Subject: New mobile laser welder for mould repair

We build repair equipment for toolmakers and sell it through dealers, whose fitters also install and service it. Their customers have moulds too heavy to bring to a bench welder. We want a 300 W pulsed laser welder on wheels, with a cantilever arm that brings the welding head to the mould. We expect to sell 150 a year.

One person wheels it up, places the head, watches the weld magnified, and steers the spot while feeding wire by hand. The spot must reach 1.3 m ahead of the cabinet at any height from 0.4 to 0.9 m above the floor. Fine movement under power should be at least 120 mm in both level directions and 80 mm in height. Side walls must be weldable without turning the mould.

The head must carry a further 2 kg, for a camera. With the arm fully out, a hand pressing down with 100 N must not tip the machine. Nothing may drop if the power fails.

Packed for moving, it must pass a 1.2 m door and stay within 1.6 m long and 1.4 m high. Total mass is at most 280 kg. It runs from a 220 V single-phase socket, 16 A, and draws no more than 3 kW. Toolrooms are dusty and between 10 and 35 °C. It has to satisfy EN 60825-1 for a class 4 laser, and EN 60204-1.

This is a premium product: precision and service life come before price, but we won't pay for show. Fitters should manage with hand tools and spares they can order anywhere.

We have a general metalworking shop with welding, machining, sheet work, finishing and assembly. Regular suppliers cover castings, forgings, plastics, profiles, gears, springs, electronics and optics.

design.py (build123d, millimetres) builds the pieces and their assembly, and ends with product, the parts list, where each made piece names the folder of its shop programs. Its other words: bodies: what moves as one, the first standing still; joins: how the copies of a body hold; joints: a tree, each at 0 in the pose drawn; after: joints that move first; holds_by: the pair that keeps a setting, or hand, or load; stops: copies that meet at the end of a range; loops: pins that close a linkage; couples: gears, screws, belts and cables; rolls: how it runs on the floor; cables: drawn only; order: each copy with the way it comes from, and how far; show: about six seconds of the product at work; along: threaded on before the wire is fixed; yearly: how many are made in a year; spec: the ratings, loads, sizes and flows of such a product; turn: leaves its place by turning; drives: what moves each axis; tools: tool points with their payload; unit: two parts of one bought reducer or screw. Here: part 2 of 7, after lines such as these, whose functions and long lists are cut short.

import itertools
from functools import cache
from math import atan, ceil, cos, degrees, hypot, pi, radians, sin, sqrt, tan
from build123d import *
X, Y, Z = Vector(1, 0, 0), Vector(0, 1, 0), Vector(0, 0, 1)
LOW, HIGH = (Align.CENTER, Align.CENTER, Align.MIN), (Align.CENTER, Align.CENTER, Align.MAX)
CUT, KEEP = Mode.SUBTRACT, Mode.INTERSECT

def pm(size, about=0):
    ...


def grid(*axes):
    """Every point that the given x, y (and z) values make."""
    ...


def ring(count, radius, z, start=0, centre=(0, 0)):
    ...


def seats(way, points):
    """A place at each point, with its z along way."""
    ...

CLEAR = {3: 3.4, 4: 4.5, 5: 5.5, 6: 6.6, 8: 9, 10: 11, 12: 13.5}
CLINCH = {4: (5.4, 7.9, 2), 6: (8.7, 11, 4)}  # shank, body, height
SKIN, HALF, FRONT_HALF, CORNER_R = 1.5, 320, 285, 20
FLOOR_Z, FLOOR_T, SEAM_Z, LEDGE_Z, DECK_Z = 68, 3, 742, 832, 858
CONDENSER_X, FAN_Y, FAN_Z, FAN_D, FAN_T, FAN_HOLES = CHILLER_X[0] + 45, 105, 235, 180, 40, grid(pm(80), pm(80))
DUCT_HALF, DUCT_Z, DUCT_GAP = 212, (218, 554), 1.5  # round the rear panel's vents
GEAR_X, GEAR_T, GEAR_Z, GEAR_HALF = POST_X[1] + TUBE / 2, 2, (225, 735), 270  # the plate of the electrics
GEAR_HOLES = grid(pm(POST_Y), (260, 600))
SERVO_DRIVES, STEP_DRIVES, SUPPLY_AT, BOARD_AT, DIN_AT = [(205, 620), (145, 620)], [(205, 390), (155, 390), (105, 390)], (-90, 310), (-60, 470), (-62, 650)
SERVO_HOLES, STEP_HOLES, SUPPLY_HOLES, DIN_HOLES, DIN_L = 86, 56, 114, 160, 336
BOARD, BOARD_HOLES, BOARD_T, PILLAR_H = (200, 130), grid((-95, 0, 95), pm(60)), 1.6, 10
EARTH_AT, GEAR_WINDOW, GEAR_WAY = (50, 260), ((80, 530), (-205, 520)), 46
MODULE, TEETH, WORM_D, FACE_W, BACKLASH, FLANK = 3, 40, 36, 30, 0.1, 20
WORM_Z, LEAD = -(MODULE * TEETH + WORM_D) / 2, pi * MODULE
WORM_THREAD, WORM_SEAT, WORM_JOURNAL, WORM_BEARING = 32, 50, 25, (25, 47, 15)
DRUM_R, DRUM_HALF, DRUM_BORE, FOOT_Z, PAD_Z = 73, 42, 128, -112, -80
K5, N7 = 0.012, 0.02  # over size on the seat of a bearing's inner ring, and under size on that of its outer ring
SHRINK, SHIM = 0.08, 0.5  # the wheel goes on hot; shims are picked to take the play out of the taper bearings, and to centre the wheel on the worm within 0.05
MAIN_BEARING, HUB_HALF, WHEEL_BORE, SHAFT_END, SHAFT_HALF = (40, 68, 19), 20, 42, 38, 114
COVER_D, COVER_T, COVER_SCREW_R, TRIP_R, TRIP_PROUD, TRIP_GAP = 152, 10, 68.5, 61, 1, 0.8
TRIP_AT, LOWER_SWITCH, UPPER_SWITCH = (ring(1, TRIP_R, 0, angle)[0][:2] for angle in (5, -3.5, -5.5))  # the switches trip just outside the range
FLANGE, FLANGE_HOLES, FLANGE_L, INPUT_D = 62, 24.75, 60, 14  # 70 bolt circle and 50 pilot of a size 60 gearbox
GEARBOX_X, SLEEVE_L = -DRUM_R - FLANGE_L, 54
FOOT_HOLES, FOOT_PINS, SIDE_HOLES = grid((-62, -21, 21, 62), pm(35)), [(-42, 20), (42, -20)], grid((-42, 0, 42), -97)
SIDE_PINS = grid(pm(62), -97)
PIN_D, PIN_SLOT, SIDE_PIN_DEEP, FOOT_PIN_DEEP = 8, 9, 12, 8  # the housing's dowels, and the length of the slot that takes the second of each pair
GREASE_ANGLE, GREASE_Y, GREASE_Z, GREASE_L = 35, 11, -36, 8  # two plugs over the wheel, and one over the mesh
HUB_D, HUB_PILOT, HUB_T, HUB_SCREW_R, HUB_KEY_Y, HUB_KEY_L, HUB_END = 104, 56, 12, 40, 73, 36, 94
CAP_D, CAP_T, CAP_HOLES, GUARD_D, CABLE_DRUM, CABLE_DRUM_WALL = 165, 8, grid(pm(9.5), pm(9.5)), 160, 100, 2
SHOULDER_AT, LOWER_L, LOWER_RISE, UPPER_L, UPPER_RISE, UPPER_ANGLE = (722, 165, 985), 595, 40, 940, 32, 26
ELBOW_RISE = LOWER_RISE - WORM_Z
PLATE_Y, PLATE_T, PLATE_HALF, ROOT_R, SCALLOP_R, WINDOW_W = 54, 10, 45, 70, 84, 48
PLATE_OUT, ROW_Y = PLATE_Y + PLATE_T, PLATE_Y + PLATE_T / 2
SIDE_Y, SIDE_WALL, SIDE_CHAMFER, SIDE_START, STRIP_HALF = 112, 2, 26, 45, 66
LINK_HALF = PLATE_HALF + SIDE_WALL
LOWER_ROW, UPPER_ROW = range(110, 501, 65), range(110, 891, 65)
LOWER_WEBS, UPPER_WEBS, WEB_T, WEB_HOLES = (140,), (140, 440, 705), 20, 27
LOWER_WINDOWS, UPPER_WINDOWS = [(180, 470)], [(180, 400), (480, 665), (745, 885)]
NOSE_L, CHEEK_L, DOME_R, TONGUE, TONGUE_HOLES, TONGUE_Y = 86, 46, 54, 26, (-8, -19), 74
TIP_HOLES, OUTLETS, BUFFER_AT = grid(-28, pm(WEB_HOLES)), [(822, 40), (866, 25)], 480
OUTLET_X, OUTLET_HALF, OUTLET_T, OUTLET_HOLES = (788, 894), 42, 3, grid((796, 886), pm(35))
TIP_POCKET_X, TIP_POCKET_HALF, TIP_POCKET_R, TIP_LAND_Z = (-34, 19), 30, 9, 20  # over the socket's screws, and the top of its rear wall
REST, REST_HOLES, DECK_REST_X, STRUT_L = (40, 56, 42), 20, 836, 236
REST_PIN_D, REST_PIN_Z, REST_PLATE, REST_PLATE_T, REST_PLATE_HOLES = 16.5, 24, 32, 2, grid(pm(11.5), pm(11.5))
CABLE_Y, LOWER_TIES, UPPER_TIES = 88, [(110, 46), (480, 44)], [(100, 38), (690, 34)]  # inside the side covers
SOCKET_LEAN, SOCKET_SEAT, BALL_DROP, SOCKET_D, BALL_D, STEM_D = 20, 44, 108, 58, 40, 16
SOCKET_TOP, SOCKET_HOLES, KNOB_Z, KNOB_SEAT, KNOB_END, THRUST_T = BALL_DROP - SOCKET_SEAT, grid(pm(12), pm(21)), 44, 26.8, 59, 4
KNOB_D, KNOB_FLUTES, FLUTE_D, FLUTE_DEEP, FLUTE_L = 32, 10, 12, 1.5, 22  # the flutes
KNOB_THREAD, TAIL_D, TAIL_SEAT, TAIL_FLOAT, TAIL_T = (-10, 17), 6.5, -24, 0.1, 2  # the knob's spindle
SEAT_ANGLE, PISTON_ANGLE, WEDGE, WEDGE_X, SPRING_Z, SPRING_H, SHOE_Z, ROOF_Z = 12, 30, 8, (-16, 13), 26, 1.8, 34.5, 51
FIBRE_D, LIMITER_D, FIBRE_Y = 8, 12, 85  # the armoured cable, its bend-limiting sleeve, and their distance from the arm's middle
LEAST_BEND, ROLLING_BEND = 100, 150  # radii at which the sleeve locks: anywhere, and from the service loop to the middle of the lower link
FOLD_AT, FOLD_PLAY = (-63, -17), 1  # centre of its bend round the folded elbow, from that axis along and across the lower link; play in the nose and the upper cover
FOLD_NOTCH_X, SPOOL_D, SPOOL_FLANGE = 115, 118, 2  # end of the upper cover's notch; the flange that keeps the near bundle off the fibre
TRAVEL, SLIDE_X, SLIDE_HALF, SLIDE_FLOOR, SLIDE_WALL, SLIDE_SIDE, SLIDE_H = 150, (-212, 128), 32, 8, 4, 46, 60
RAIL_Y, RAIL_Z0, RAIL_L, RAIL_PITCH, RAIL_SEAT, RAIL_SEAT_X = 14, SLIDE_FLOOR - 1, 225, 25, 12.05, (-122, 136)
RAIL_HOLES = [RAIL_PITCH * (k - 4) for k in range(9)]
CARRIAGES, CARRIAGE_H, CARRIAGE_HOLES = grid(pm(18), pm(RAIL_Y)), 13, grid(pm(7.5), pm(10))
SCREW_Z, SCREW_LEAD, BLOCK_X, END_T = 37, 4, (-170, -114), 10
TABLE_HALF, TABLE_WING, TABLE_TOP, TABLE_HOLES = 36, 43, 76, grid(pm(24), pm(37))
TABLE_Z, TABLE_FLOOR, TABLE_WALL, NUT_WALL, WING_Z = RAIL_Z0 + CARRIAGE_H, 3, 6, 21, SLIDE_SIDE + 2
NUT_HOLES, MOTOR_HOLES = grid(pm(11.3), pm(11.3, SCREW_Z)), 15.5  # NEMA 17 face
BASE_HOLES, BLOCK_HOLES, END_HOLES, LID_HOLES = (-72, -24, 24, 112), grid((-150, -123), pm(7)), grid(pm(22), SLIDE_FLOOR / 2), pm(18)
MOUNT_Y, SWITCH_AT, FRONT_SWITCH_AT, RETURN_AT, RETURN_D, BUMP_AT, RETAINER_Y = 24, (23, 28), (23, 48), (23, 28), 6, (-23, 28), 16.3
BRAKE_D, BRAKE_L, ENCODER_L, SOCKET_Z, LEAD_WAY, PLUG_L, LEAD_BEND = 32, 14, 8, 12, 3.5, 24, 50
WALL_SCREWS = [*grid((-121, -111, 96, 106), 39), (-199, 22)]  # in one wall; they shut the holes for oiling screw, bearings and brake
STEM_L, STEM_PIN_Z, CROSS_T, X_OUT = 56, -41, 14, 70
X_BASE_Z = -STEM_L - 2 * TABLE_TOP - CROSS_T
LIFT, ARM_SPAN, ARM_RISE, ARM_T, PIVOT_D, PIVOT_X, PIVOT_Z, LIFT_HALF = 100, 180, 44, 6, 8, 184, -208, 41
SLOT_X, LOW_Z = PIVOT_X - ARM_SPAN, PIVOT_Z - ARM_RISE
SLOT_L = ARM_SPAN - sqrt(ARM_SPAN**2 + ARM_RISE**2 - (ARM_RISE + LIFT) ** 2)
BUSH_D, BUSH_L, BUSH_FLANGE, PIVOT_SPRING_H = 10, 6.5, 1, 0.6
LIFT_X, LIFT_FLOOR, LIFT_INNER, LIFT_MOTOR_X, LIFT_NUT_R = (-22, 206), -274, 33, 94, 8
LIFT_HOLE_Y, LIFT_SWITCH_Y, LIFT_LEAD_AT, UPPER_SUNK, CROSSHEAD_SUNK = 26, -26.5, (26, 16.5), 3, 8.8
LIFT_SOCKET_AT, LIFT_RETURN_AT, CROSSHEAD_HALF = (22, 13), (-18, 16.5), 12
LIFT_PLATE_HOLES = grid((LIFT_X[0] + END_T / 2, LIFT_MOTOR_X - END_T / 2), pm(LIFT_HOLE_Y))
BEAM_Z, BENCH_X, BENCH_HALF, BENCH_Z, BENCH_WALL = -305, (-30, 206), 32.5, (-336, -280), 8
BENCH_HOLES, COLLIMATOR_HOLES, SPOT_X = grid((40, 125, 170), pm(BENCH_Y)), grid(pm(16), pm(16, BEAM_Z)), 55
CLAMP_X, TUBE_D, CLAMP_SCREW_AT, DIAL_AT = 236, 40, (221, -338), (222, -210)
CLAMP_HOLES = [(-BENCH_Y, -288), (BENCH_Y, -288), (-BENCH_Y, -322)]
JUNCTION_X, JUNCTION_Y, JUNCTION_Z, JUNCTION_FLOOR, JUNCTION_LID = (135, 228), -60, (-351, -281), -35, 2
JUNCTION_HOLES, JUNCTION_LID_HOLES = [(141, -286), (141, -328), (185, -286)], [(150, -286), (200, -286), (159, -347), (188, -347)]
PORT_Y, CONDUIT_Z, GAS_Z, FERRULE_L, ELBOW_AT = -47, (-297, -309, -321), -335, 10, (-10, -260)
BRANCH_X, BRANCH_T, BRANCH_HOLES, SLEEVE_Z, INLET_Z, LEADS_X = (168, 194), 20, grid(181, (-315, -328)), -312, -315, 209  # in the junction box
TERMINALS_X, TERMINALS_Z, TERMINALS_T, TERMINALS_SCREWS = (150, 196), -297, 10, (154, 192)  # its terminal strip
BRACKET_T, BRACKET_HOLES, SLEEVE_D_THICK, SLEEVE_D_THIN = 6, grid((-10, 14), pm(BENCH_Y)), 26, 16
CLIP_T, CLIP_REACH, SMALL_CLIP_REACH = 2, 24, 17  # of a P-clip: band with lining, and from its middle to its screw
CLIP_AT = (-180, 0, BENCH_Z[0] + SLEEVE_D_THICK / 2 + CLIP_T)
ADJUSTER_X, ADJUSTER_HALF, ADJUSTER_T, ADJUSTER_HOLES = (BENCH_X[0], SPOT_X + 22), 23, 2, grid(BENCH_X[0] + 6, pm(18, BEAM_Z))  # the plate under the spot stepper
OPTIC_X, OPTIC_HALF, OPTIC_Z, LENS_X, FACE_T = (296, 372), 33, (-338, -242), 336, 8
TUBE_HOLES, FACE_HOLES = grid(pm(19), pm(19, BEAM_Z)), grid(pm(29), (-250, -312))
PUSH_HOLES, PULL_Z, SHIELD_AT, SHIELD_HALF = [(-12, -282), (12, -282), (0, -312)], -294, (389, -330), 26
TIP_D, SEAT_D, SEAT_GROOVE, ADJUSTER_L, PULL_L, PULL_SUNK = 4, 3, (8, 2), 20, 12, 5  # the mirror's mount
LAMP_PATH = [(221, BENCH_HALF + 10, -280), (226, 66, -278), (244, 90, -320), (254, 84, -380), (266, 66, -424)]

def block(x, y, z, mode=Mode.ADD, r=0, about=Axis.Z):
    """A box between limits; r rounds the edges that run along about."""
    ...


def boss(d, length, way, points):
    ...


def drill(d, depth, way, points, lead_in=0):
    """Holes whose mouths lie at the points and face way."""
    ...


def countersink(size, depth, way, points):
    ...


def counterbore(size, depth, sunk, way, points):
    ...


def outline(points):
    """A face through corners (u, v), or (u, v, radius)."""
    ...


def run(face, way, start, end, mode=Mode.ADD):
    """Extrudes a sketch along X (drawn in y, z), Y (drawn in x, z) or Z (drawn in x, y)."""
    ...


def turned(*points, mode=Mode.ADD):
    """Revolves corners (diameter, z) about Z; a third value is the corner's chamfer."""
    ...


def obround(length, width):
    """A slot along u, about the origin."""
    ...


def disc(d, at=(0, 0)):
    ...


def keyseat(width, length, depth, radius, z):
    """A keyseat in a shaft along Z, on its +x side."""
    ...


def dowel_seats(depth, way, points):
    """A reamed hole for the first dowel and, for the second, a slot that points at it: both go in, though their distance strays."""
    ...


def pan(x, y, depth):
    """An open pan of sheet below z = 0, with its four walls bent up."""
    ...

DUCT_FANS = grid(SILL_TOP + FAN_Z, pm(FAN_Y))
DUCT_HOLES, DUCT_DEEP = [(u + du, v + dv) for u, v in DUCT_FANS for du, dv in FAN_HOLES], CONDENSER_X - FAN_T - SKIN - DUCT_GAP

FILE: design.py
def make_exhaust_duct():
    """Its floor lies on the fans and its rim at the rear panel: the hot air leaves there, and room air comes in by the side panels. x is up."""
    with BuildPart() as duct:
        pan(DUCT_Z, pm(DUCT_HALF), DUCT_DEEP)
        drill(FAN_D, SKIN, Z, [(*p, SKIN - DUCT_DEEP) for p in DUCT_FANS])
        drill(CLEAR[4], SKIN, Z, [(*p, SKIN - DUCT_DEEP) for p in DUCT_HOLES])
    return duct.part


GEAR_SCREWS = {"drive": [(u, v + s) for u, v in SERVO_DRIVES for s in pm(SERVO_HOLES)] + [(u, v + s) for u, v in STEP_DRIVES for s in pm(STEP_HOLES)]
               + grid(pm(SUPPLY_HOLES, SUPPLY_AT[0]), SUPPLY_AT[1]), "rail": grid(pm(DIN_HOLES, DIN_AT[0]), DIN_AT[1])}
GEAR_NUTS = [*GEAR_SCREWS["drive"], *GEAR_SCREWS["rail"], EARTH_AT]
PILLARS = [(BOARD_AT[0] + u, BOARD_AT[1] + v) for u, v in BOARD_HOLES]


def make_gear_plate():
    with BuildPart() as plate:
        block(pm(GEAR_HALF), GEAR_Z, (-GEAR_T, 0), r=5)
        drill(CLEAR[5], GEAR_T, Z, [(*p, 0) for p in GEAR_HOLES])
        drill(CLINCH[4][0], GEAR_T, Z, [(*p, 0) for p in GEAR_NUTS])
        drill(4.2, GEAR_T, Z, [(*p, 0) for p in PILLARS])
        drill(GEAR_WAY + 4, GEAR_T, Z, [(*p, 0) for p in GEAR_WINDOW])
    return plate.part


def make_control_board():
    with BuildPart() as board:
        block(pm(BOARD[0] / 2), pm(BOARD[1] / 2), (0, BOARD_T))
        drill(3.2, BOARD_T, Z, [(*p, BOARD_T) for p in BOARD_HOLES])
    return board.part


# ======== Worm drive, alike in shoulder and elbow; packed with grease


GREASE_X, GREASE_RISE, _ = ring(1, DRUM_R, 0, GREASE_ANGLE)[0]
GREASE_HOLES = seats(Vector(GREASE_X, 0, GREASE_RISE).normalized(), grid(GREASE_X, pm(GREASE_Y), GREASE_RISE)) + seats(X, [(DRUM_R, 0, GREASE_Z)])


@cache
def make_worm_housing():
    with BuildPart() as housing:
        run(outline([(-DRUM_R, FOOT_Z), (DRUM_R, FOOT_Z), (DRUM_R, DRUM_R, DRUM_R), (-DRUM_R, DRUM_R, DRUM_R)]), Y, -DRUM_HALF, DRUM_HALF)
        block(pm(DRUM_R), pm(PLATE_Y), (FOOT_Z, PAD_Z))
        for s in pm(1):
            drill(DRUM_BORE, DRUM_HALF, Y * s, [(0, s * DRUM_HALF, 0)], lead_in=1)
            drill(4, 14, Y * s, [(x, s * DRUM_HALF, z) for x, z, _ in ring(8, COVER_SCREW_R, 0, 22.5)])
            drill(8, 20, Y * s, [(x, s * PLATE_Y, z) for x, z in SIDE_HOLES])
            dowel_seats(SIDE_PIN_DEEP, Y * s, [(x, s * PLATE_Y, z) for x, z in SIDE_PINS])
            drill(WORM_BEARING[1] - N7, DRUM_R, X * s, [(s * DRUM_R, 0, WORM_Z)], lead_in=1)
            drill(5, 14, X * s, grid(s * DRUM_R, pm(FLANGE_HOLES), pm(FLANGE_HOLES, WORM_Z)))
        drill(10, 22, -Z, [(*p, FOOT_Z) for p in FOOT_HOLES])
        dowel_seats(FOOT_PIN_DEEP, -Z, [(*p, FOOT_Z) for p in FOOT_PINS])
        with Locations(*GREASE_HOLES):
            Cylinder(3, DRUM_R / 2, align=HIGH, mode=CUT)
    return housing.part


@cache
def make_bearing_cover():
    """Outward along z from the joint's middle: it holds a main bearing's cup and the shaft's seal."""
    cup, spigot = MAIN_BEARING[1] - N7, DRUM_BORE - 0.1
    face, seat = DRUM_HALF + COVER_T, HUB_HALF + MAIN_BEARING[2]
    with BuildPart() as cover:
        turned((cup, HUB_HALF + 3, 1), (86, HUB_HALF + 3, 1), (86, DRUM_HALF - 6), (spigot, DRUM_HALF - 6, 1), (spigot, DRUM_HALF + SHIM), (COVER_D, DRUM_HALF + SHIM, 0.5),
               (COVER_D, face, 1), (62, face, 0.5), (62, face - 7), (58, face - 7), (58, seat), (cup, seat))
        counterbore(4, COVER_T, 5, Z, ring(8, COVER_SCREW_R, face, 22.5))
        drill(8, 8 - TRIP_PROUD, Z, [(*TRIP_AT, face)])
    return cover.part


@cache
def make_cover_shim():
    with BuildPart() as shim:
        run(disc(COVER_D - 1), Z, 0, SHIM)
        drill(DRUM_BORE + 0.6, SHIM, Z, [(0, 0, SHIM)])
        drill(CLEAR[4], SHIM, Z, ring(8, COVER_SCREW_R, SHIM, 22.5))
    return shim.part


@cache
def make_output_shaft():
    bore = MAIN_BEARING[0] + K5
    half = [(WHEEL_BORE + SHRINK, HUB_HALF, 0.3), (bore, HUB_HALF), (bore, PLATE_Y, 0.3), (SHAFT_END - 0.04, PLATE_Y), (SHAFT_END - 0.04, HUB_END, 0.6), (36, HUB_END), (36, SHAFT_HALF, 0.5), (0, SHAFT_HALF)]
    with BuildPart() as shaft:
        turned(*[(d, -z, *c) for d, z, *c in half[::-1]], *half)
        keyseat(12, 32, 5, WHEEL_BORE / 2, 0)
        for s in pm(1):
            keyseat(10, HUB_KEY_L, 5, SHAFT_END / 2, s * HUB_KEY_Y)
            drill(5, 15, Z * s, [(*p, s * SHAFT_HALF) for p in CAP_HOLES])
    return shaft.part


WORM_TIP, WORM_ROOT, WORM_NECK = WORM_D + 2 * MODULE, WORM_D - 2.5 * MODULE, 28
WORM_FLOOR = LEAD / 2 - 2.5 * MODULE * tan(radians(FLANK))  # width of the groove's floor


def worm_blank():
    journal, seal_end = WORM_JOURNAL + K5, -DRUM_R - 2
    with BuildPart() as blank:
        turned((0, seal_end - 25), (INPUT_D - 0.02, seal_end - 25, 0.5), (INPUT_D - 0.02, seal_end), (journal, seal_end, 1), (journal, -WORM_SEAT), (WORM_NECK, -WORM_SEAT),
               (WORM_NECK, -WORM_THREAD), (WORM_TIP, -WORM_THREAD, 3), (WORM_TIP, WORM_THREAD, 3), (WORM_NECK, WORM_THREAD), (WORM_NECK, WORM_SEAT), (journal, WORM_SEAT),
               (journal, WORM_SEAT + 16, 1), (0, WORM_SEAT + 16))
        keyseat(5, 20, 3, INPUT_D / 2, seal_end - 12.5)
    return blank.part


@cache
def make_worm():
    """One right-hand start; its lead angle of 4.8 degrees holds the arm without power."""
    inner, outer = WORM_ROOT / 2, WORM_TIP / 2 + 0.5
    wide = WORM_FLOOR / 2 + (outer - inner) * tan(radians(FLANK))
    section = Plane.XZ * outline([(inner, -WORM_FLOOR / 2), (outer, -wide), (outer, wide), (inner, WORM_FLOOR / 2)])
    groove = Solid.sweep(section, Wire([Edge.make_helix(LEAD, LEAD, inner)]), is_frenet=True)
    with BuildPart() as worm:
        add(worm_blank())
        for k in range(-4, 5):
            add(Pos(0, 0, (k - 0.5) * LEAD) * groove, mode=CUT, clean=False)
    return worm.part


@cache
def make_input_sleeve():
    with BuildPart() as sleeve:
        turned((INPUT_D, 0, 0.5), (30, 0, 0.5), (30, SLEEVE_L, 0.5), (INPUT_D, SLEEVE_L, 0.5))
        block((0, INPUT_D / 2 + 2.3), pm(2.5), (0, SLEEVE_L), CUT)
    return sleeve.part


WORM_SPIGOT = DRUM_R - WORM_SEAT - WORM_BEARING[2]


@cache
def make_motor_flange():
    """Outward along z from the housing's face; its spigot backs one of the worm's bearings and holds the seal."""
    with BuildPart() as flange:
        block(pm(FLANGE / 2), pm(FLANGE / 2), (0, FLANGE_L), r=4)
        boss(WORM_BEARING[1] - 0.08, WORM_SPIGOT, -Z, [(0, 0, 0)])
        drill(34, FLANGE_L + WORM_SPIGOT, Z, [(0, 0, FLANGE_L)])
        drill(50, 4, Z, [(0, 0, FLANGE_L)], lead_in=0.5)
        drill(40, 9, -Z, [(0, 0, -WORM_SPIGOT)], lead_in=0.5)
        drill(CLEAR[5], FLANGE_L, Z, grid(pm(FLANGE_HOLES), pm(FLANGE_HOLES), FLANGE_L))
    return flange.part


@cache
def make_end_cover():
    with BuildPart() as cover:
        block(pm(FLANGE / 2), pm(FLANGE / 2), (0, 6), r=4)
        boss(WORM_BEARING[1] - 0.08, WORM_SPIGOT - SHIM, -Z, [(0, 0, 0)])
        drill(39, 5, -Z, [(0, 0, SHIM - WORM_SPIGOT)])
        countersink(5, 6, Z, grid(pm(FLANGE_HOLES), pm(FLANGE_HOLES), 6))
    return cover.part


RISER_T = SHOULDER_AT[2] + FOOT_Z - DECK_Z


def make_riser():
    with BuildPart() as riser:
        block(pm(DRUM_R), pm(PLATE_Y), (-RISER_T, 0), r=3)
        drill(CLEAR[10], RISER_T, Z, [(*p, 0) for p in FOOT_HOLES])
        drill(PIN_D, RISER_T, Z, [(*p, 0) for p in FOOT_PINS])
    return riser.part


@cache
def make_hub():
    """Outward along z from the joint's middle."""
    face, end = PLATE_OUT + HUB_T, HUB_END - 2
    with BuildPart() as hub:
        turned((SHAFT_END, PLATE_Y, 0.3), (HUB_PILOT - 0.08, PLATE_Y, 1), (HUB_PILOT - 0.08, PLATE_OUT), (HUB_D, PLATE_OUT, 0.5), (HUB_D, face, 1), (HUB_PILOT, face), (HUB_PILOT, end, 1), (SHAFT_END, end, 0.5))
        block((0, SHAFT_END / 2 + 3.3), pm(5), (PLATE_Y, end), CUT)
        counterbore(8, HUB_T, 6, Z, ring(8, HUB_SCREW_R, face, 22.5))
    return hub.part


@cache
def make_cable_guard():
    with BuildPart() as guard:
        turned((0, SHAFT_HALF), (CABLE_DRUM + 0.4, SHAFT_HALF), (CABLE_DRUM + 0.4, SHAFT_HALF - 3, 0.5), (GUARD_D - 10, SHAFT_HALF - 3), (GUARD_D - 10, SHAFT_HALF - 9, 1), (GUARD_D, SHAFT_HALF - 9, 1), (GUARD_D, SHAFT_HALF + 6, 0.5), (0, SHAFT_HALF + 6))
        drill(CLEAR[5], 6, Z, [(*p, SHAFT_HALF + 6) for p in CAP_HOLES])
    return guard.part


CABLE_DRUM_Y = (PLATE_OUT + HUB_T + 0.2, SHAFT_HALF - 0.2)


@cache
def make_cable_drum():
    """The far bundle winds round it."""
    with BuildPart() as drum:
        run(disc(CABLE_DRUM), Z, *CABLE_DRUM_Y)
        run(disc(CABLE_DRUM - 2 * CABLE_DRUM_WALL), Z, *CABLE_DRUM_Y, CUT)
    return drum.part


SPOOL_Y = (HUB_END - 2 + 0.2, CABLE_DRUM_Y[1])


@cache
def make_cable_spool():
    """The near bundle winds round it. It lies between the hub's end and the guard, and leaves the room round the hub to the fibre."""
    (inner, outer), bore = SPOOL_Y, SHAFT_END + 0.4
    with BuildPart() as spool:
        turned((bore, inner, 0.5), (SPOOL_D, inner, 0.5), (SPOOL_D, inner + SPOOL_FLANGE, 0.5), (CABLE_DRUM, inner + SPOOL_FLANGE), (CABLE_DRUM, outer, 0.5), (bore, outer, 0.5))
    return spool.part


CAP_Y = SHAFT_HALF + 6 + CAP_T


@cache
def make_cap():
    with BuildPart() as cap:
        turned((0, CAP_Y - CAP_T), (CAP_D, CAP_Y - CAP_T, 0.5), (CAP_D, CAP_Y, 1.5), (0, CAP_Y))
        countersink(5, CAP_T, Z, [(*p, CAP_Y) for p in CAP_HOLES])
    return cap.part


# ======== Links: two plates on webs, a side cover over each, and a strip above and below


def link_plate(rise, far_end, row, webs, windows, switch, ties):
    """From y = 0 to its thickness; far_end is its outline there, from below to above."""
    top, low = rise + PLATE_HALF, rise - PLATE_HALF
    with BuildPart() as plate:
        run(outline([(0, low), *far_end, (SIDE_START - 10, top, 30), (-ROOT_R / 2, ROOT_R * cos(pi / 6))]), Y, 0, PLATE_T)
        run(disc(2 * ROOT_R), Y, 0, PLATE_T)
        for start, end in windows:
            run(Pos((start + end) / 2, rise) * obround(end - start, WINDOW_W), Y, 0, PLATE_T, CUT)
        drill(HUB_PILOT, PLATE_T, -Y, [(0, 0, 0)])
        drill(8, PLATE_T, -Y, [*((x, 0, z) for x, z, _ in ring(8, HUB_SCREW_R, 0, 22.5)), (switch[0], 0, switch[1])])
        drill(CLEAR[8], PLATE_T, -Y, grid(webs, 0, pm(WEB_HOLES, rise)))
        drill(4, PLATE_T, -Y, [(x, 0, z) for x, z in ties])
        for s in pm(1):
            drill(4, 12, Z * s, grid(row, PLATE_T / 2, rise + s * PLATE_HALF))
    return plate.part


ELBOW_PINS = [(LOWER_L + x, 0, ELBOW_RISE + z) for x, z in SIDE_PINS]


@cache
def make_lower_plate():
    low, top, room = LOWER_RISE - PLATE_HALF, LOWER_RISE + PLATE_HALF, ROOT_R + 2
    with BuildPart() as plate:
        add(link_plate(LOWER_RISE, [(LOWER_L + DRUM_R + 4, low, 40), (LOWER_L + DRUM_R + 4, top)], LOWER_ROW, LOWER_WEBS, LOWER_WINDOWS, LOWER_SWITCH, LOWER_TIES))
        run(Pos(LOWER_L + room, ELBOW_RISE) * obround(4 * room, 2 * room), Y, 0, PLATE_T, CUT)
        drill(CLEAR[8], PLATE_T, -Y, [(LOWER_L + x, 0, ELBOW_RISE + z) for x, z in SIDE_HOLES])
        drill(PIN_D, PLATE_T, -Y, ELBOW_PINS)
    return plate.part


@cache
def make_upper_plate():
    end = [(UPPER_L + PLATE_HALF, z, PLATE_HALF) for z in pm(PLATE_HALF, UPPER_RISE)]
    with BuildPart() as plate:
        add(link_plate(UPPER_RISE, end, UPPER_ROW, UPPER_WEBS, UPPER_WINDOWS, UPPER_SWITCH, UPPER_TIES))
        drill(CLEAR[8], PLATE_T, -Y, [(UPPER_L + x, 0, UPPER_RISE + z) for x, z in TIP_HOLES])
    return plate.part


@cache
def make_web():
    with BuildPart() as web:
        block(pm(WEB_T / 2), pm(PLATE_Y), pm(LINK_HALF - 0.2))
        block(pm(WEB_T / 2), pm(28), pm(28), CUT, 12, Axis.X)
        for s in pm(1):
            drill(8, 20, Y * s, grid(0, s * PLATE_Y, pm(WEB_HOLES)))
        drill(5, 14, -Z, grid(0, pm(REST_HOLES), 0.2 - LINK_HALF))
    return web.part

def side_line(inset=0, start=PLATE_Y):
    """The corners (y, z) of a side cover's section, inset from its outer face."""
    y, z, c = SIDE_Y - inset, LINK_HALF - inset, SIDE_CHAMFER - inset * (2 - sqrt(2))
    r = 7 - inset
    return [(start, -z), (y - c, -z, r), (y, c - z, r), (y, z - c, r), (y - c, z, r), (start, z)]


def side_section():
    return outline(side_line() + side_line(SIDE_WALL)[::-1])


def side_cover(length, rise, row, tongue_sides):
    """An extrusion about the link's centre line, cut to pass round the joint."""
    with BuildPart() as cover:
        run(side_section(), X, SIDE_START, length)
        run(disc(2 * SCALLOP_R, (0, -rise)), Y, PLATE_Y, SIDE_Y, CUT)
        for s in pm(1):
            drill(CLEAR[4], SIDE_WALL, Z * s, grid(row, ROW_Y, s * LINK_HALF))
        for s in tongue_sides:
            drill(CLEAR[3], SIDE_WALL, Z * s, [(length + x, TONGUE_Y, s * LINK_HALF) for x in TONGUE_HOLES])
    return cover.part


@cache
def make_near_lower_cover():
    with BuildPart() as cover:
        add(side_cover(LOWER_L, LOWER_RISE, LOWER_ROW, [-1]))
        run(disc(2 * SCALLOP_R, (LOWER_L, -WORM_Z)), Y, PLATE_Y, SIDE_Y, CUT)
    return cover.part


def mirrored(piece):
    with BuildPart() as other:
        add(mirror(piece, Plane.XZ, mode=Mode.PRIVATE))
    return other.part


def make_far_lower_cover():
    return mirrored(make_near_lower_cover())


@cache
def make_far_upper_cover():
    return side_cover(UPPER_L, UPPER_RISE, UPPER_ROW, pm(1))


FOLD_NOTCH_W = LIMITER_D + 2 * FOLD_PLAY


def make_near_upper_cover():
    """The crest of the fibre's bend rises into its notch when the elbow is shut."""
    with BuildPart() as cover:
        add(mirrored(make_far_upper_cover()))
        run(Pos(FOLD_NOTCH_X / 2, -FIBRE_Y) * obround(FOLD_NOTCH_X, FOLD_NOTCH_W), Z, 0, LINK_HALF, CUT)
    return cover.part


def dome(length, inset=0):
    """The side cover's section, rounded off over length."""
    with BuildPart() as end:
        with BuildSketch(Plane.XY):
            with Locations((0, PLATE_OUT - 1)):
                Ellipse(length - inset, DOME_R - inset)
                Rectangle(length, DOME_R, align=(Align.MIN, Align.MAX), mode=KEEP)
        revolve(axis=Axis((0, PLATE_OUT - 1, 0), X))
        run(outline(side_line(inset, PLATE_OUT + 0.3)), X, 0, length, KEEP)
    return end.part


def tongue():
    """A sleeve that goes into the side cover, with a pad for two screws on each flat."""
    play = SIDE_WALL + 0.3
    with BuildPart() as sleeve:
        run(outline(side_line(play, PLATE_OUT + 0.3) + side_line(play + 3, PLATE_OUT + 0.3)[::-1]), X, -TONGUE, 0)
        for s in pm(1):
            block((-TONGUE, 0), pm(6, TONGUE_Y), (s * (LINK_HALF - 4), s * (LINK_HALF - 11)))
            drill(2.3, 11, Z * s, grid(TONGUE_HOLES, TONGUE_Y, s * LINK_HALF))
    return sleeve.part


@cache
def make_tip_cheek():
    with BuildPart() as tip:
        add(dome(CHEEK_L))
        add(dome(CHEEK_L, 7), mode=CUT)
        add(tongue())
    return tip.part


def link_nose(fibre):
    """Closes the lower side cover behind the elbow's cap."""
    edge, half = -WORM_Z - SCALLOP_R, LIMITER_D / 2 + FOLD_PLAY
    with BuildPart() as nose:
        add(dome(NOSE_L))
        if fibre:  # a channel guides the outside of its bend, and so keeps it behind the cap when the elbow is shut
            run(disc(2 * (LEAST_BEND + half), (FOLD_AT[0], FOLD_AT[1] - WORM_Z)), Y, PLATE_Y, FIBRE_Y + half, CUT)
        add(tongue())
        block((-TONGUE, NOSE_L), (PLATE_Y, SIDE_Y), (edge, LINK_HALF), CUT)
        block((-1, 52), (PLATE_Y, PLATE_OUT + 10), (-29, edge - 3), CUT, 3, Axis.Y)  # room for the screws' heads
    return nose.part


def make_near_nose():
    return link_nose(fibre=True)


def make_far_nose():
    return mirrored(link_nose(fibre=False))


def strip(start, end, row):
    with BuildPart() as sheet:
        block((start, end), pm(STRIP_HALF), (0, SKIN), r=3)
        drill(CLEAR[4], SKIN, Z, grid(row, pm(ROW_Y), SKIN))
    return sheet.part


def make_lower_front_strip():
    with BuildPart() as sheet:
        add(strip(SIDE_START + 3, LOWER_L - SCALLOP_R, LOWER_ROW))
        drill(CLEAR[6], SKIN, Z, [(BUFFER_AT, 0, SKIN)])
    return sheet.part


def make_lower_rear_strip():
    return strip(SCALLOP_R + 2, LOWER_L, LOWER_ROW)


def make_upper_top_strip():
    return strip(72, UPPER_L + 4, UPPER_ROW)


def make_upper_belly_strip():
    with BuildPart() as sheet:
        add(strip(SCALLOP_R + 2, UPPER_L - 22, UPPER_ROW))
        drill(CLEAR[5], SKIN, Z, grid(UPPER_WEBS[-1], pm(REST_HOLES), SKIN))
        block((OUTLET_X[0] + 7, OUTLET_X[1] - 8), pm(28), (0, SKIN), CUT, 16)  # the harness goes through with its plugs on
        drill(CLINCH[4][0], SKIN, Z, [(*p, SKIN) for p in OUTLET_HOLES])
    return sheet.part


def make_outlet_plate():
    """Its two glands grip the sleeves of the head's loops."""
    with BuildPart() as plate:
        block(OUTLET_X, pm(OUTLET_HALF), (-OUTLET_T, 0), r=5)
        drill(CLEAR[4], OUTLET_T, Z, [(*p, 0) for p in OUTLET_HOLES])
        for x, d in OUTLETS:
            drill(d + 0.4, OUTLET_T, Z, [(x, 0, 0)])
    return plate.part


def make_tip_block():
    """About the tip's centre, with the socket's axis along z."""
    with BuildPart() as tip:
        nose = outline([(-PLATE_HALF, -PLATE_HALF), (PLATE_HALF, -PLATE_HALF, PLATE_HALF), (PLATE_HALF, PLATE_HALF, PLATE_HALF), (-PLATE_HALF, PLATE_HALF)])
        run(Rot(0, 0, -SOCKET_LEAN) * nose, Y, -PLATE_Y, PLATE_Y)
        run(outline([(-SOCKET_D / 2, -SOCKET_SEAT), (SOCKET_D / 2, -SOCKET_SEAT), (40.5, -19.4), (-40.5, -19.4)]), Y, -30, 30)  # the socket's seat
        fillet(tip.edges().filter_by(Axis.Y).sort_by_distance((-SOCKET_D / 2 - 4, 0, 8 - SOCKET_SEAT))[0], 10.5)
        block(pm(60), pm(PLATE_Y), (-70, -SOCKET_SEAT), CUT)
        block(TIP_POCKET_X, pm(TIP_POCKET_HALF), (-10, 70), CUT, TIP_POCKET_R)
        block((-60, TIP_POCKET_X[0] + TIP_POCKET_R), pm(TIP_POCKET_HALF), (TIP_LAND_Z, 70), CUT)  # the pocket opens to the rear, so that its wall ends in a land
        counterbore(5, SOCKET_SEAT - 10, 20, Z, [(*p, -10) for p in SOCKET_HOLES])
        for s in pm(1):
            drill(8, 20, Y * s, [(Rot(0, SOCKET_LEAN, 0) * Pos(x, s * PLATE_Y, z)).position for x, z in TIP_HOLES])
    return tip.part


def rest_block():
    """Takes a cross pin of the strut that props the folded arm in transport."""
    length, width, high = REST
    with BuildPart() as rest:
        block(pm(length / 2), pm(width / 2), (0, high), r=3)
        drill(REST_PIN_D, width, Y, [(0, width / 2, REST_PIN_Z)], lead_in=0.5)
        drill(6, 12, Z, [(0, 0, high)])
    return rest.part


def make_arm_rest():
    with BuildPart() as rest:
        add(rest_block())
        counterbore(5, REST[2], REST[2] - 10, Z, grid(0, pm(REST_HOLES), REST[2]))
        drill(3, 9, Y, [(x, REST[1] / 2, REST_PIN_Z + z) for x, z in REST_PLATE_HOLES])
    return rest.part


def make_rest_plate():
    """A steel face that the strut's pin can't bruise."""
    with BuildPart() as plate:
        block(pm(REST_PLATE / 2), pm(REST_PLATE / 2), (0, REST_PLATE_T), r=2)
        drill(REST_PIN_D, REST_PLATE_T, Z, [(0, 0, REST_PLATE_T)])
        drill(CLEAR[3], REST_PLATE_T, Z, [(*p, REST_PLATE_T) for p in REST_PLATE_HOLES])
    return plate.part


def make_deck_rest():
    with BuildPart() as rest:
        add(rest_block())
        drill(5, 13, -Z, grid(12, pm(REST_HOLES), 0))
    return rest.part


# ======== Ball joint, about the ball's centre; its 42CrMo4 is bought quenched and tempered


def make_ball_socket():
    """Its seat is a steep cone, which multiplies the clamp's force and still lets go."""
    seat = lambda z: (BALL_D + 0.04) / cos(radians(SEAT_ANGLE)) + 2 * z * tan(radians(SEAT_ANGLE))
    with BuildPart() as socket:
        with BuildSketch(Plane.XZ):
            add(outline([(0, -14), (SOCKET_D / 2, -14, 9), (SOCKET_D / 2, SOCKET_TOP), (0, SOCKET_TOP)]))
        revolve(axis=Axis.Z)
        knee = -(BALL_D / 2 + 0.02) * tan(radians(SEAT_ANGLE / 2))
        turned((0, -14), (38, -14), (seat(-11), -11), (BALL_D + 0.04, knee), (BALL_D + 0.04, SOCKET_TOP - 1), (BALL_D + 2.04, SOCKET_TOP), (0, SOCKET_TOP), mode=CUT)
        run(Pos(0, -12) * Rot(0, 0, 90) * obround(36, STEM_D + 6), X, -SOCKET_D, 0, CUT)  # the stem swings back into this slot
        drill(5, 14, Z, [(*p, SOCKET_TOP) for p in SOCKET_HOLES])
        drill(8.2, 12, X, [(SOCKET_D / 2, 0, KNOB_Z)])
        drill(21.5, SOCKET_D / 2 - KNOB_SEAT, X, [(SOCKET_D / 2, 0, KNOB_Z)])
        drill(CLEAR[6], 12, -X, [(-SOCKET_D / 2, 0, KNOB_Z)])
        drill(14, SOCKET_D / 2 + TAIL_SEAT, -X, [(-SOCKET_D / 2, 0, KNOB_Z)])
    return socket.part


def make_ball_stud():
    with BuildPart() as stud:
        Sphere(BALL_D / 2)
        turned((0, 1 - STEM_L), (STEM_D - 0.02, 1 - STEM_L, 0.5), (STEM_D - 0.02, 0), (0, 0))
        block(pm(BALL_D), pm(BALL_D), (BALL_D / 2 - 1, BALL_D), CUT)
        drill(6, STEM_D, Y, [(0, STEM_D / 2, STEM_PIN_Z)])
    return stud.part


def make_clamp_piston():
    """Its hollow cone bears on the ball, and its pin guides the disc spring."""
    rim = lambda radius: BALL_D / 2 / sin(radians(PISTON_ANGLE)) - radius / tan(radians(PISTON_ANGLE))
    with BuildPart() as piston:
        turned((0, rim(10)), (20, rim(10)), (38, rim(19)), (BALL_D - 0.04, rim(19)), (BALL_D - 0.04, SPRING_Z, 0.5), (16, SPRING_Z), (16, SPRING_Z + 3.5, 0.5), (0, SPRING_Z + 3.5))
    return piston.part


def ramp(x):
    """A point of the slope on which the wedge rides."""
    return x, SHOE_Z + x * tan(radians(WEDGE))


def shoe_blank():
    low, top = SPRING_Z + SPRING_H, SHOE_Z + 3
    with BuildPart() as blank:
        turned((0, low + 2.5), (16.1, low + 2.5), (16.1, low), (BALL_D - 0.04, low, 0.5), (BALL_D - 0.04, top), (0, top))
    return blank.part


def make_clamp_shoe():
    with BuildPart() as shoe:
        add(shoe_blank())
        run(outline([ramp(-BALL_D), ramp(BALL_D), (BALL_D, ROOF_Z), (-BALL_D, ROOF_Z)]), Y, -BALL_D, BALL_D, CUT)
    return shoe.part


def make_clamp_wedge():
    """The knob draws it along between roof and shoe; thread and ramps have MoS2 paste, the ball is dry. 3 N m give 14 kN on the ball, and 130 N m of friction.

    Eased, its heel meets the bore after 2.3 mm: the disc spring still gives 2.5 kN, and 23 N m of drag against the level head's 15.
    """
    rear, front = WEDGE_X
    with BuildPart() as wedge:
        run(outline([ramp(rear), ramp(front), (front, ROOF_Z), (rear, ROOF_Z)]), Y, -8, 8)
        drill(8, front - rear, X, [(front, 0, KNOB_Z)])
        drill(8.5, KNOB_THREAD[0] + 1 - rear, -X, [(rear, 0, KNOB_Z)])
    return wedge.part


def make_clamp_roof():
    with BuildPart() as roof:
        turned((0, ROOF_Z), (BALL_D - 0.04, ROOF_Z, 0.5), (BALL_D - 0.04, SOCKET_TOP, 0.5), (0, SOCKET_TOP))
    return roof.part


def knob_blank():
    tail, grip = TAIL_SEAT - TAIL_FLOAT, KNOB_SEAT + THRUST_T
    with BuildPart() as blank:
        turned((0, tail), (TAIL_D, tail, 0.3), (TAIL_D, KNOB_THREAD[0]), (8, KNOB_THREAD[0], 0.6), (8, grip), (KNOB_D, grip, 1), (KNOB_D, KNOB_END, 3), (0, KNOB_END))
        drill(10.5, 4, Z, [(0, 0, KNOB_END)])
        drill(4, 11, -Z, [(0, 0, tail)])
    return blank.part


FLUTES = ring(KNOB_FLUTES, (KNOB_D + FLUTE_D) / 2 - FLUTE_DEEP, KNOB_END)


def make_clamp_knob():
    """Along z from the socket's axis, with an M8 x 1 thread. Its tail runs through the far wall, where a washer takes the 1.3 kN that free the wedge."""
    with BuildPart() as knob:
        add(knob_blank())
        drill(FLUTE_D, FLUTE_L, Z, FLUTES)
    return knob.part


def make_stem_flange():
    with BuildPart() as flange:
        block(pm(SLIDE_HALF), pm(SLIDE_HALF), (0, 8), r=5)
        boss(28, 22, Z, [(0, 0, 0)])
        drill(STEM_D, 22, Z, [(0, 0, 22)], lead_in=0.5)
        drill(6, 28, Y, [(0, 14, STEM_L + STEM_PIN_Z)])
        countersink(5, 8, Z, grid(pm(MOUNT_Y), pm(MOUNT_Y), 8))
    return flange.part


# ======== Slide, alike for X and Y

SLIDE_INNER = SLIDE_HALF - SLIDE_WALL


def slide_section():
    side = [(SLIDE_HALF, 0, 1), (SLIDE_HALF, 29), (SLIDE_HALF - 1, 30), (SLIDE_HALF - 1, 32), (SLIDE_HALF, 33), (SLIDE_HALF, SLIDE_SIDE, 1), (SLIDE_INNER, SLIDE_SIDE, 1), (SLIDE_INNER, SLIDE_FLOOR, 0.4),
            (LEAD_WAY / 2, SLIDE_FLOOR, 0.4), (LEAD_WAY / 2, SLIDE_FLOOR - LEAD_WAY, 0.4)]  # a groove for the front switch's lead
    return outline(side + [(-y, *rest) for y, *rest in side[::-1]])


@cache
def make_slide_base():
    with BuildPart() as base:
        run(slide_section(), X, *SLIDE_X)
        for y in pm(RAIL_Y):  # milled seats set the rails parallel
            run(Pos(sum(RAIL_SEAT_X) / 2, y) * obround(RAIL_SEAT_X[1] - RAIL_SEAT_X[0], RAIL_SEAT), Z, RAIL_Z0, SLIDE_FLOOR, CUT)
        drill(3, SLIDE_FLOOR, -Z, grid(RAIL_HOLES, pm(RAIL_Y), 0))
        drill(5, SLIDE_FLOOR, -Z, grid(BASE_HOLES, pm(MOUNT_Y), 0))
        countersink(4, SLIDE_FLOOR, -Z, [(*p, 0) for p in BLOCK_HOLES])
        for s, x in zip(pm(1), SLIDE_X):
            drill(4, 11, X * s, [(x, *p) for p in END_HOLES])
        drill(3, SLIDE_WALL, -Y, [(x, -SLIDE_HALF, z) for x, z in WALL_SCREWS])
    return base.part


@cache
def make_motor_block():
    """Carries the stepper and the screw's fixed bearings, with the coupling between them."""
    back, face = BLOCK_X
    square = grid(pm(MOTOR_HOLES), pm(MOTOR_HOLES, SCREW_Z))
    with BuildPart() as mount:
        block(BLOCK_X, pm(SLIDE_INNER - 0.5), (SLIDE_FLOOR, SLIDE_H))
        block((back + 5, face - 18), pm(24.5), (SLIDE_FLOOR + 10, SLIDE_H), CUT, 5.5)
        drill(26 - N7, 16, X, [(face, 0, SCREW_Z)], lead_in=0.5)
        drill(22.1, face - back, X, [(face, 0, SCREW_Z)])
        drill(6.5, 18, X, [(face, *p) for p in square])
        drill(CLEAR[3], 5, -X, [(back, *p) for p in square])
        drill(4, 10, X, grid(face, pm(RETAINER_Y), SCREW_Z))
        drill(5, 22, X, [(face, *SWITCH_AT)])
        drill(3.5, 12, -X, [(back, SWITCH_AT[0] - 0.5, SWITCH_AT[1])])  # the switch's lead
        drill(6, 9, X, [(face, *BUMP_AT)])
        drill(4, 11, -Z, [(*p, SLIDE_FLOOR) for p in BLOCK_HOLES])
    return mount.part


def slide_end():
    """Outward along x from the base's end."""
    with BuildPart() as end:
        block((0, END_T), pm(SLIDE_HALF), (0, SLIDE_H), r=3, about=Axis.X)
        drill(CLEAR[4], END_T, X, [(END_T, *p) for p in END_HOLES])
        drill(3, 9, Z, grid(END_T / 2, LID_HOLES, SLIDE_H))
    return end.part


@cache
def make_bearing_end():
    with BuildPart() as end:
        add(slide_end())
        drill(22, 7.5, -X, [(0, 0, SCREW_Z)], lead_in=0.5)  # H7: the bearing floats
        drill(5, END_T, -X, [(0, *FRONT_SWITCH_AT)])
        drill(6, 7, -X, [(0, *BUMP_AT)])
        drill(RETURN_D, END_T, -X, [(0, *RETURN_AT)])  # the switch's lead turns back through it
    return end.part


@cache
def make_motor_end():
    with BuildPart() as end:
        add(slide_end())
        drill(BRAKE_D + 1, END_T, X, [(END_T, 0, SCREW_Z)])
        drill(12, END_T, X, [(END_T, 0, SOCKET_Z)])
    return end.part


LID_SCREWS = grid((SLIDE_X[0] - END_T / 2, SLIDE_X[1] + END_T / 2), LID_HOLES)


@cache
def make_slide_cover():
    with BuildPart() as cover:
        block((SLIDE_X[0] - END_T, SLIDE_X[1] + END_T), pm(24), (0, 2), r=2)
        drill(CLEAR[3], 2, Z, [(*p, 2) for p in LID_SCREWS])
    return cover.part


CARRIAGE_SCREWS = [(x + u, y + v) for x, y in CARRIAGES for u, v in CARRIAGE_HOLES]


@cache
def make_slide_table():
    """It rides on four carriages, holds the ball nut, and reaches round the cover with two wings. The carriages' static rating in pitch is 280 N m."""
    deck, body, floor = SLIDE_H - 3, SLIDE_INNER - 0.6, TABLE_Z + TABLE_FLOOR
    end, nut_x, r = TABLE_HALF - TABLE_WALL, TABLE_HALF - NUT_WALL, 5.5
    well = [(-end, body + 3, r), (end, body + 3, r), (end, body - 8.5, r), (nut_x, body - 8.5, 2)]
    with BuildPart() as table:
        block(pm(TABLE_HALF), pm(body), (TABLE_Z, WING_Z))
        block(pm(TABLE_HALF), pm(TABLE_WING), (WING_Z, TABLE_TOP), r=3)
        block(pm(TABLE_HALF), pm(26), (deck, TABLE_TOP), CUT)
        run(outline(well + [(x, -y, r) for x, y, r in well[::-1]]), Z, floor, TABLE_TOP, CUT)
        drill(6.5, deck - floor, Z, [(x, y, deck) for x, y in CARRIAGE_SCREWS if x > nut_x and abs(y) < RAIL_Y])
        drill(24, NUT_WALL, X, [(TABLE_HALF, 0, SCREW_Z)], lead_in=0.5)
        drill(14.5, 10, -X, [(-TABLE_HALF, 0, SCREW_Z)])
        drill(4, 12, X, [(TABLE_HALF, *p) for p in NUT_HOLES])
        drill(CLEAR[3], TABLE_FLOOR, -Z, [(*p, TABLE_Z) for p in CARRIAGE_SCREWS])
        drill(CLEAR[5], TABLE_TOP - WING_Z, Z, [(*p, TABLE_TOP) for p in TABLE_HOLES])
    return table.part


def make_cross_plate():
    with BuildPart() as plate:
        block(pm(TABLE_WING), pm(TABLE_WING), (0, CROSS_T), r=3)
        drill(5, CROSS_T, Z, [(*p, CROSS_T) for x, y in TABLE_HOLES for p in ((x, y), (y, x))])
        drill(44, CROSS_T, Z, [(0, 0, CROSS_T)])
    return plate.part


# ======== Scissor lift, from the ball's centre

SADDLE_Z = X_BASE_Z - 6
SADDLE_HOLES = [(X_OUT + x, y) for x, y in grid(BASE_HOLES, pm(MOUNT_Y))]


def lift_channel(x, inner, bottom, floor, top, pivot_z):
    """A channel with a fixed pivot at the front of each wall and a slot at the rear."""
    with BuildPart() as channel:
        block(x, pm(LIFT_HALF), (bottom, top))
        block(x, pm(inner), (floor, top), CUT)
        run(Pos(SLOT_X + SLOT_L / 2, pivot_z) * obround(SLOT_L + BUSH_D + 0.06, BUSH_D + 0.06), Y, -LIFT_HALF, LIFT_HALF, CUT)
        drill(5, 2 * LIFT_HALF, Y, [(PIVOT_X, LIFT_HALF, pivot_z)])
    return channel.part


def make_lift_saddle():
    with BuildPart() as saddle:
        add(lift_channel((SLOT_X - 16, PIVOT_X + 13), SLIDE_HALF + 0.2, SADDLE_Z, X_BASE_Z, PIVOT_Z + 11, PIVOT_Z))
        countersink(5, 6, -Z, [(*p, SADDLE_Z) for p in SADDLE_HOLES])
        for s in pm(1):
            drill(PIVOT_D, UPPER_SUNK, Y * s, [(PIVOT_X, s * LIFT_HALF, PIVOT_Z)])
    return saddle.part


def make_lift_base():
    with BuildPart() as base:
        add(lift_channel(LIFT_X, LIFT_INNER, BENCH_Z[1], LIFT_FLOOR, LOW_Z + 14, LOW_Z))
        countersink(4, 6, -Z, [(*p, BENCH_Z[1]) for p in LIFT_PLATE_HOLES])
        drill(CLEAR[4], 6, -Z, [(*p, BENCH_Z[1]) for p in BENCH_HOLES])
    return base.part


def lift_plate():
    with BuildPart() as plate:
        block((0, END_T), pm(LIFT_INNER - 0.5), (LIFT_FLOOR - LOW_Z, SADDLE_Z - LOW_Z - 1), r=2, about=Axis.X)
        drill(4, 11, -Z, [(END_T / 2, y, LIFT_FLOOR - LOW_Z) for y in pm(LIFT_HOLE_Y)])
        drill(5, END_T, X, [(END_T, LIFT_SWITCH_Y, 0)])
    return plate.part


def make_lift_motor_plate():
    with BuildPart() as plate:
        add(lift_plate())
        drill(22.1, END_T, X, [(END_T, 0, 0)], lead_in=0.5)
        drill(8, END_T, X, [(END_T, *LIFT_LEAD_AT)])  # the bush of the motor's lead
        counterbore(3, END_T, 4, -X, grid(0, pm(MOTOR_HOLES), pm(MOTOR_HOLES)))
    return plate.part


def make_lift_end():
    with BuildPart() as plate:
        add(lift_plate())
        drill(16 - N7 / 2, 5.5, X, [(END_T, 0, 0)], lead_in=0.5)
        drill(CLEAR[5], END_T, X, [(END_T, 0, 0)])
        drill(12, END_T, X, [(END_T, *LIFT_SOCKET_AT)])
        drill(RETURN_D, END_T, X, [(END_T, *LIFT_RETURN_AT)])
    return plate.part


LIFT_NUT_HOLES = [p[:2] for p in ring(4, LIFT_NUT_R, 0, 45)]


def make_crosshead():
    half = LIFT_INNER - 0.2
    with BuildPart() as head:
        block(pm(10), pm(half), pm(CROSSHEAD_HALF), r=2, about=Axis.X)
        drill(10.3, 20, X, [(10, 0, 0)], lead_in=0.3)
        drill(3, 9, X, [(10, *p) for p in LIFT_NUT_HOLES])
        for s in pm(1):
            drill(PIVOT_D, CROSSHEAD_SUNK, Y * s, [(0, s * half, 0)])
            drill(5, CROSSHEAD_SUNK + 12, Y * s, [(0, s * half, 0)])
    return head.part


def scissor_arm(way):
    """A cranked plate about its middle pivot, so that the pair shuts flat; way is 1 if it rises to the front."""
    half = [(-ARM_SPAN / 2 - 14, -4, 10), (-ARM_SPAN / 2 - 14, -40, 14), (-6, -40, 14), (28, 4, 12)]
    with BuildPart() as arm:
        run(outline([(s * x, s * z * way, r) for s in (1, -1) for x, z, r in half]), Y, -ARM_T / 2, ARM_T / 2)
    return arm.part


@cache
def make_outer_arm():
    with BuildPart() as arm:
        add(scissor_arm(1))
        drill(BUSH_D, ARM_T, Y, [(k * ARM_SPAN / 2, ARM_T / 2, k * ARM_RISE / 2) for k in (-1, 0, 1)])
    return arm.part


@cache
def make_inner_arm():
    with BuildPart() as arm:
        add(scissor_arm(-1))
        drill(PIVOT_D - N7, ARM_T, Y, [(-ARM_SPAN / 2, ARM_T / 2, ARM_RISE / 2)])  # the press fit alone holds the slot pin
        drill(BUSH_D, ARM_T, Y, [(ARM_SPAN / 2, ARM_T / 2, -ARM_RISE / 2)])
        drill(5, ARM_T, Y, [(0, ARM_T / 2, 0)])
    return arm.part


@cache
def make_arm_spacer():
    with BuildPart() as spacer:
        turned((PIVOT_D + 0.2, 0), (14, 0, 0.3), (14, ARM_T, 0.3), (PIVOT_D + 0.2, ARM_T))
    return spacer.part


# ======== Optical bench and head, from the ball's centre


def make_beam_housing():
    rear, front = BENCH_X
    with BuildPart() as housing:
        block(BENCH_X, pm(BENCH_HALF), BENCH_Z)
        block((rear + 12, front + 20), pm(BENCH_HALF - BENCH_WALL), (BENCH_Z[0] + 5, BENCH_Z[1]), CUT, 9)
        drill(36, 22, -X, [(rear, 0, BEAM_Z)], lead_in=0.5)
        drill(3, 9, -X, [(rear, *p) for p in COLLIMATOR_HOLES])
        drill(4, 12, Z, [(*p, BENCH_Z[1]) for p in BENCH_HOLES])
        drill(4, 14, -Z, [(*p, BENCH_Z[0]) for p in BRACKET_HOLES])
        drill(4, 13, X, [(front, *p) for p in CLAMP_HOLES])
        drill(3, BENCH_WALL, -Y, [(x, -BENCH_HALF, z) for x, z in ADJUSTER_HOLES + JUNCTION_HOLES + BRANCH_HOLES + grid(TERMINALS_SCREWS, TERMINALS_Z)])
        drill(12, BENCH_WALL, -Y, [(SPOT_X, -BENCH_HALF, BEAM_Z)])
    return housing.part


TURN_PIN_D, TURN_PIN_X = 5, CLAMP_X + 5
TURN_PINS = grid(CLAMP_X, pm(27.5), BEAM_Z - TURN_PIN_D)


def make_adjuster_plate():
    """The spot stepper seats on it."""
    with BuildPart() as plate:
        block(ADJUSTER_X, (-ADJUSTER_T, 0), pm(ADJUSTER_HALF, BEAM_Z), r=3, about=Axis.Y)
        drill(12.2, ADJUSTER_T, Y, [(SPOT_X, 0, BEAM_Z)])
        drill(CLEAR[3], ADJUSTER_T, Y, [(x, 0, z) for x, z in ADJUSTER_HOLES])
    return plate.part


def make_turn_clamp():
    """The split bearing of the optical head's turn, with a tower for the quick-setting dial."""
    rear, (face, dial_z), (x, z) = BENCH_X[1], DIAL_AT, CLAMP_SCREW_AT
    with BuildPart() as clamp:
        block((rear, CLAMP_X), pm(BENCH_HALF), (z - 9, BEAM_Z + 36), r=3, about=Axis.X)
        side = [(BENCH_HALF, BEAM_Z + 25), (BENCH_HALF, BEAM_Z + 33), (25, dial_z + 26, 25)]
        run(outline(side + [(-y, *rest) for y, *rest in side[::-1]]), X, face - 10, face)
        drill(TUBE_D, CLAMP_X - rear, X, [(CLAMP_X, 0, BEAM_Z)], lead_in=0.5)
        block((rear, CLAMP_X), pm(1), (z - 9, BEAM_Z), CUT)
        run(Pos(BENCH_HALF, BEAM_Z + 8) * obround(18, 7), X, rear, CLAMP_X, CUT)  # the jaw's hinge
        drill(CLEAR[6], BENCH_HALF, Y, [(x, BENCH_HALF, z)])
        drill(6, BENCH_HALF, -Y, [(x, -BENCH_HALF, z)])
        drill(CLEAR[4], CLAMP_X - rear, X, [(CLAMP_X, *p) for p in CLAMP_HOLES])
        drill(TURN_PIN_D - N7, 10, X, TURN_PINS)
        drill(16, 10, X, [(face, 0, dial_z)])
        drill(8, 12, Y, [(LAMP_PATH[0][0], BENCH_HALF, LAMP_PATH[0][2])])
    return clamp.part


def make_turning_tube():
    """Along z, which lies along the beam."""
    rear, face, journal = BENCH_X[1], OPTIC_X[0], TUBE_D - 0.03
    with BuildPart() as tube:
        turned((28, rear - 5), (journal, rear - 5, 1), (journal, rear - 1.9), (37.5, rear - 1.9), (37.5, rear - 0.05), (journal, rear - 0.05), (journal, CLAMP_X), (44, CLAMP_X, 0.5), (44, face - 8),
               (62, face - 8, 0.5), (62, face, 0.5), (35.96, face), (35.96, face + 3, 0.5), (28, face + 3))
        drill(CLEAR[4], 8, Z, [(z - BEAM_Z, y, face) for y, z in TUBE_HOLES])
        drill(TURN_PIN_D - N7, 9, -X, [(-22, 0, TURN_PIN_X)])
    return tube.part


def make_junction_box():
    """Open to the side, so that tubes and leads are made up before the lid goes on."""
    rear, front = JUNCTION_X
    with BuildPart() as box:
        block(JUNCTION_X, (JUNCTION_Y, -BENCH_HALF), JUNCTION_Z, r=3, about=Axis.Y)
        block((rear + 12, front - 8), (JUNCTION_Y, JUNCTION_FLOOR), (JUNCTION_Z[0] + 8, JUNCTION_Z[1] - END_T), CUT, 5.5, Axis.Y)
        counterbore(3, -BENCH_HALF - JUNCTION_Y, 4, -Y, [(x, JUNCTION_Y, z) for x, z in JUNCTION_HOLES])
        drill(3, 10, -Y, [(x, JUNCTION_Y, z) for x, z in JUNCTION_LID_HOLES])
        drill(CLEAR[3], -BENCH_HALF - JUNCTION_FLOOR, -Y, [(x, JUNCTION_FLOOR, z) for x, z in BRANCH_HOLES + grid(TERMINALS_SCREWS, TERMINALS_Z)])
        drill(10, 14, X, grid(front, PORT_Y, (*CONDUIT_Z, GAS_Z)))
        drill(20, 14, -X, [(rear, PORT_Y, SLEEVE_Z)])
        drill(10, 12, Z, [(LEADS_X, PORT_Y, JUNCTION_Z[1])])
    return box.part


def make_junction_lid():
    with BuildPart() as lid:
        block(JUNCTION_X, (JUNCTION_Y - JUNCTION_LID, JUNCTION_Y), JUNCTION_Z, r=3, about=Axis.Y)
        drill(CLEAR[3], JUNCTION_LID, Y, [(x, JUNCTION_Y, z) for x, z in JUNCTION_LID_HOLES])
    return lid.part


def make_harness_bracket():
    """Its clip takes the pull of the harness's sleeve, ahead of fibre plug and water tubes."""
    rear, front, top = CLIP_AT[0] - 12, BRACKET_HOLES[-1][0] + 10, BENCH_Z[0]
    with BuildPart() as bracket:
        run(outline([(front, -BENCH_HALF, 3), (front, BENCH_HALF, 3), (BENCH_X[0], BENCH_HALF, 20), (rear, 12, 6), (rear, -BENCH_HALF, 6)]), Z, top - BRACKET_T, top)
        drill(CLEAR[4], BRACKET_T, Z, [(*p, top) for p in BRACKET_HOLES])
        drill(5, BRACKET_T, Z, [(CLIP_AT[0], -CLIP_REACH, top)])
    return bracket.part

def make_optical_body():
    (rear, front), (low, top) = OPTIC_X, OPTIC_Z
    with BuildPart() as body:
        block(OPTIC_X, pm(OPTIC_HALF), OPTIC_Z, r=3, about=Axis.X)
        block((LENS_X - 22, front), pm(25), (low + 12, top - 28), CUT, 8.5, Axis.X)
        drill(28, 20, -X, [(rear, 0, BEAM_Z)])
        drill(36, 4, -X, [(rear, 0, BEAM_Z)], lead_in=0.5)
        drill(4, 12, -X, [(rear, *p) for p in TUBE_HOLES])
        drill(3, 9, X, [(front, *p) for p in FACE_HOLES])
        for d, depth in ((26, 28), (34.2, 22), (40, 14)):  # sight way, shutter, microscope's spigot
            drill(d, depth, Z, [(LENS_X, 0, top)])
        drill(33, 12, -Z, [(LENS_X, 0, low)])
        drill(10, 11, -X, [(rear, *ELBOW_AT)])  # the shutter's conduit
        drill(6, 30, -X, [(rear, *ELBOW_AT)])
        for s in pm(1):
            drill(4, OPTIC_HALF - 18, Y * s, [(LENS_X, s * OPTIC_HALF, top - 7)])
    return body.part


def make_mirror_plate():
    back, (x, z) = OPTIC_X[1], SHIELD_AT
    with BuildPart() as plate:
        block((back, back + FACE_T), pm(OPTIC_HALF), OPTIC_Z, r=3, about=Axis.X)
        block((back + FACE_T, x + 6), pm(SHIELD_HALF), (OPTIC_Z[0], z + 7))
        counterbore(3, FACE_T, 3, X, [(back + FACE_T, *p) for p in FACE_HOLES])
        drill(CLEAR[5], FACE_T, X, [(back + FACE_T, 0, PULL_Z)])
        drill(8, PULL_SUNK, X, [(back + FACE_T, 0, PULL_Z)])
        drill(5, FACE_T, X, [(back + FACE_T, *p) for p in PUSH_HOLES])
        for s in pm(1):
            drill(4, 12, Y * s, [(x, s * SHIELD_HALF, z)])
    return plate.part


MIRROR = Location(Plane((LENS_X, 0, BEAM_Z), x_dir=Y, z_dir=X + Z))
MIRROR_T, HOLDER_X = 3, OPTIC_X[1] - 3
SEAT_SINK = (TIP_D - sqrt(TIP_D**2 - SEAT_D**2)) / 2  # of a ball end in the hole or the groove
ADJUSTERS = [(HOLDER_X + ADJUSTER_L - sink, *p) for sink, p in zip((SEAT_SINK, SEAT_SINK, 0), PUSH_HOLES)]
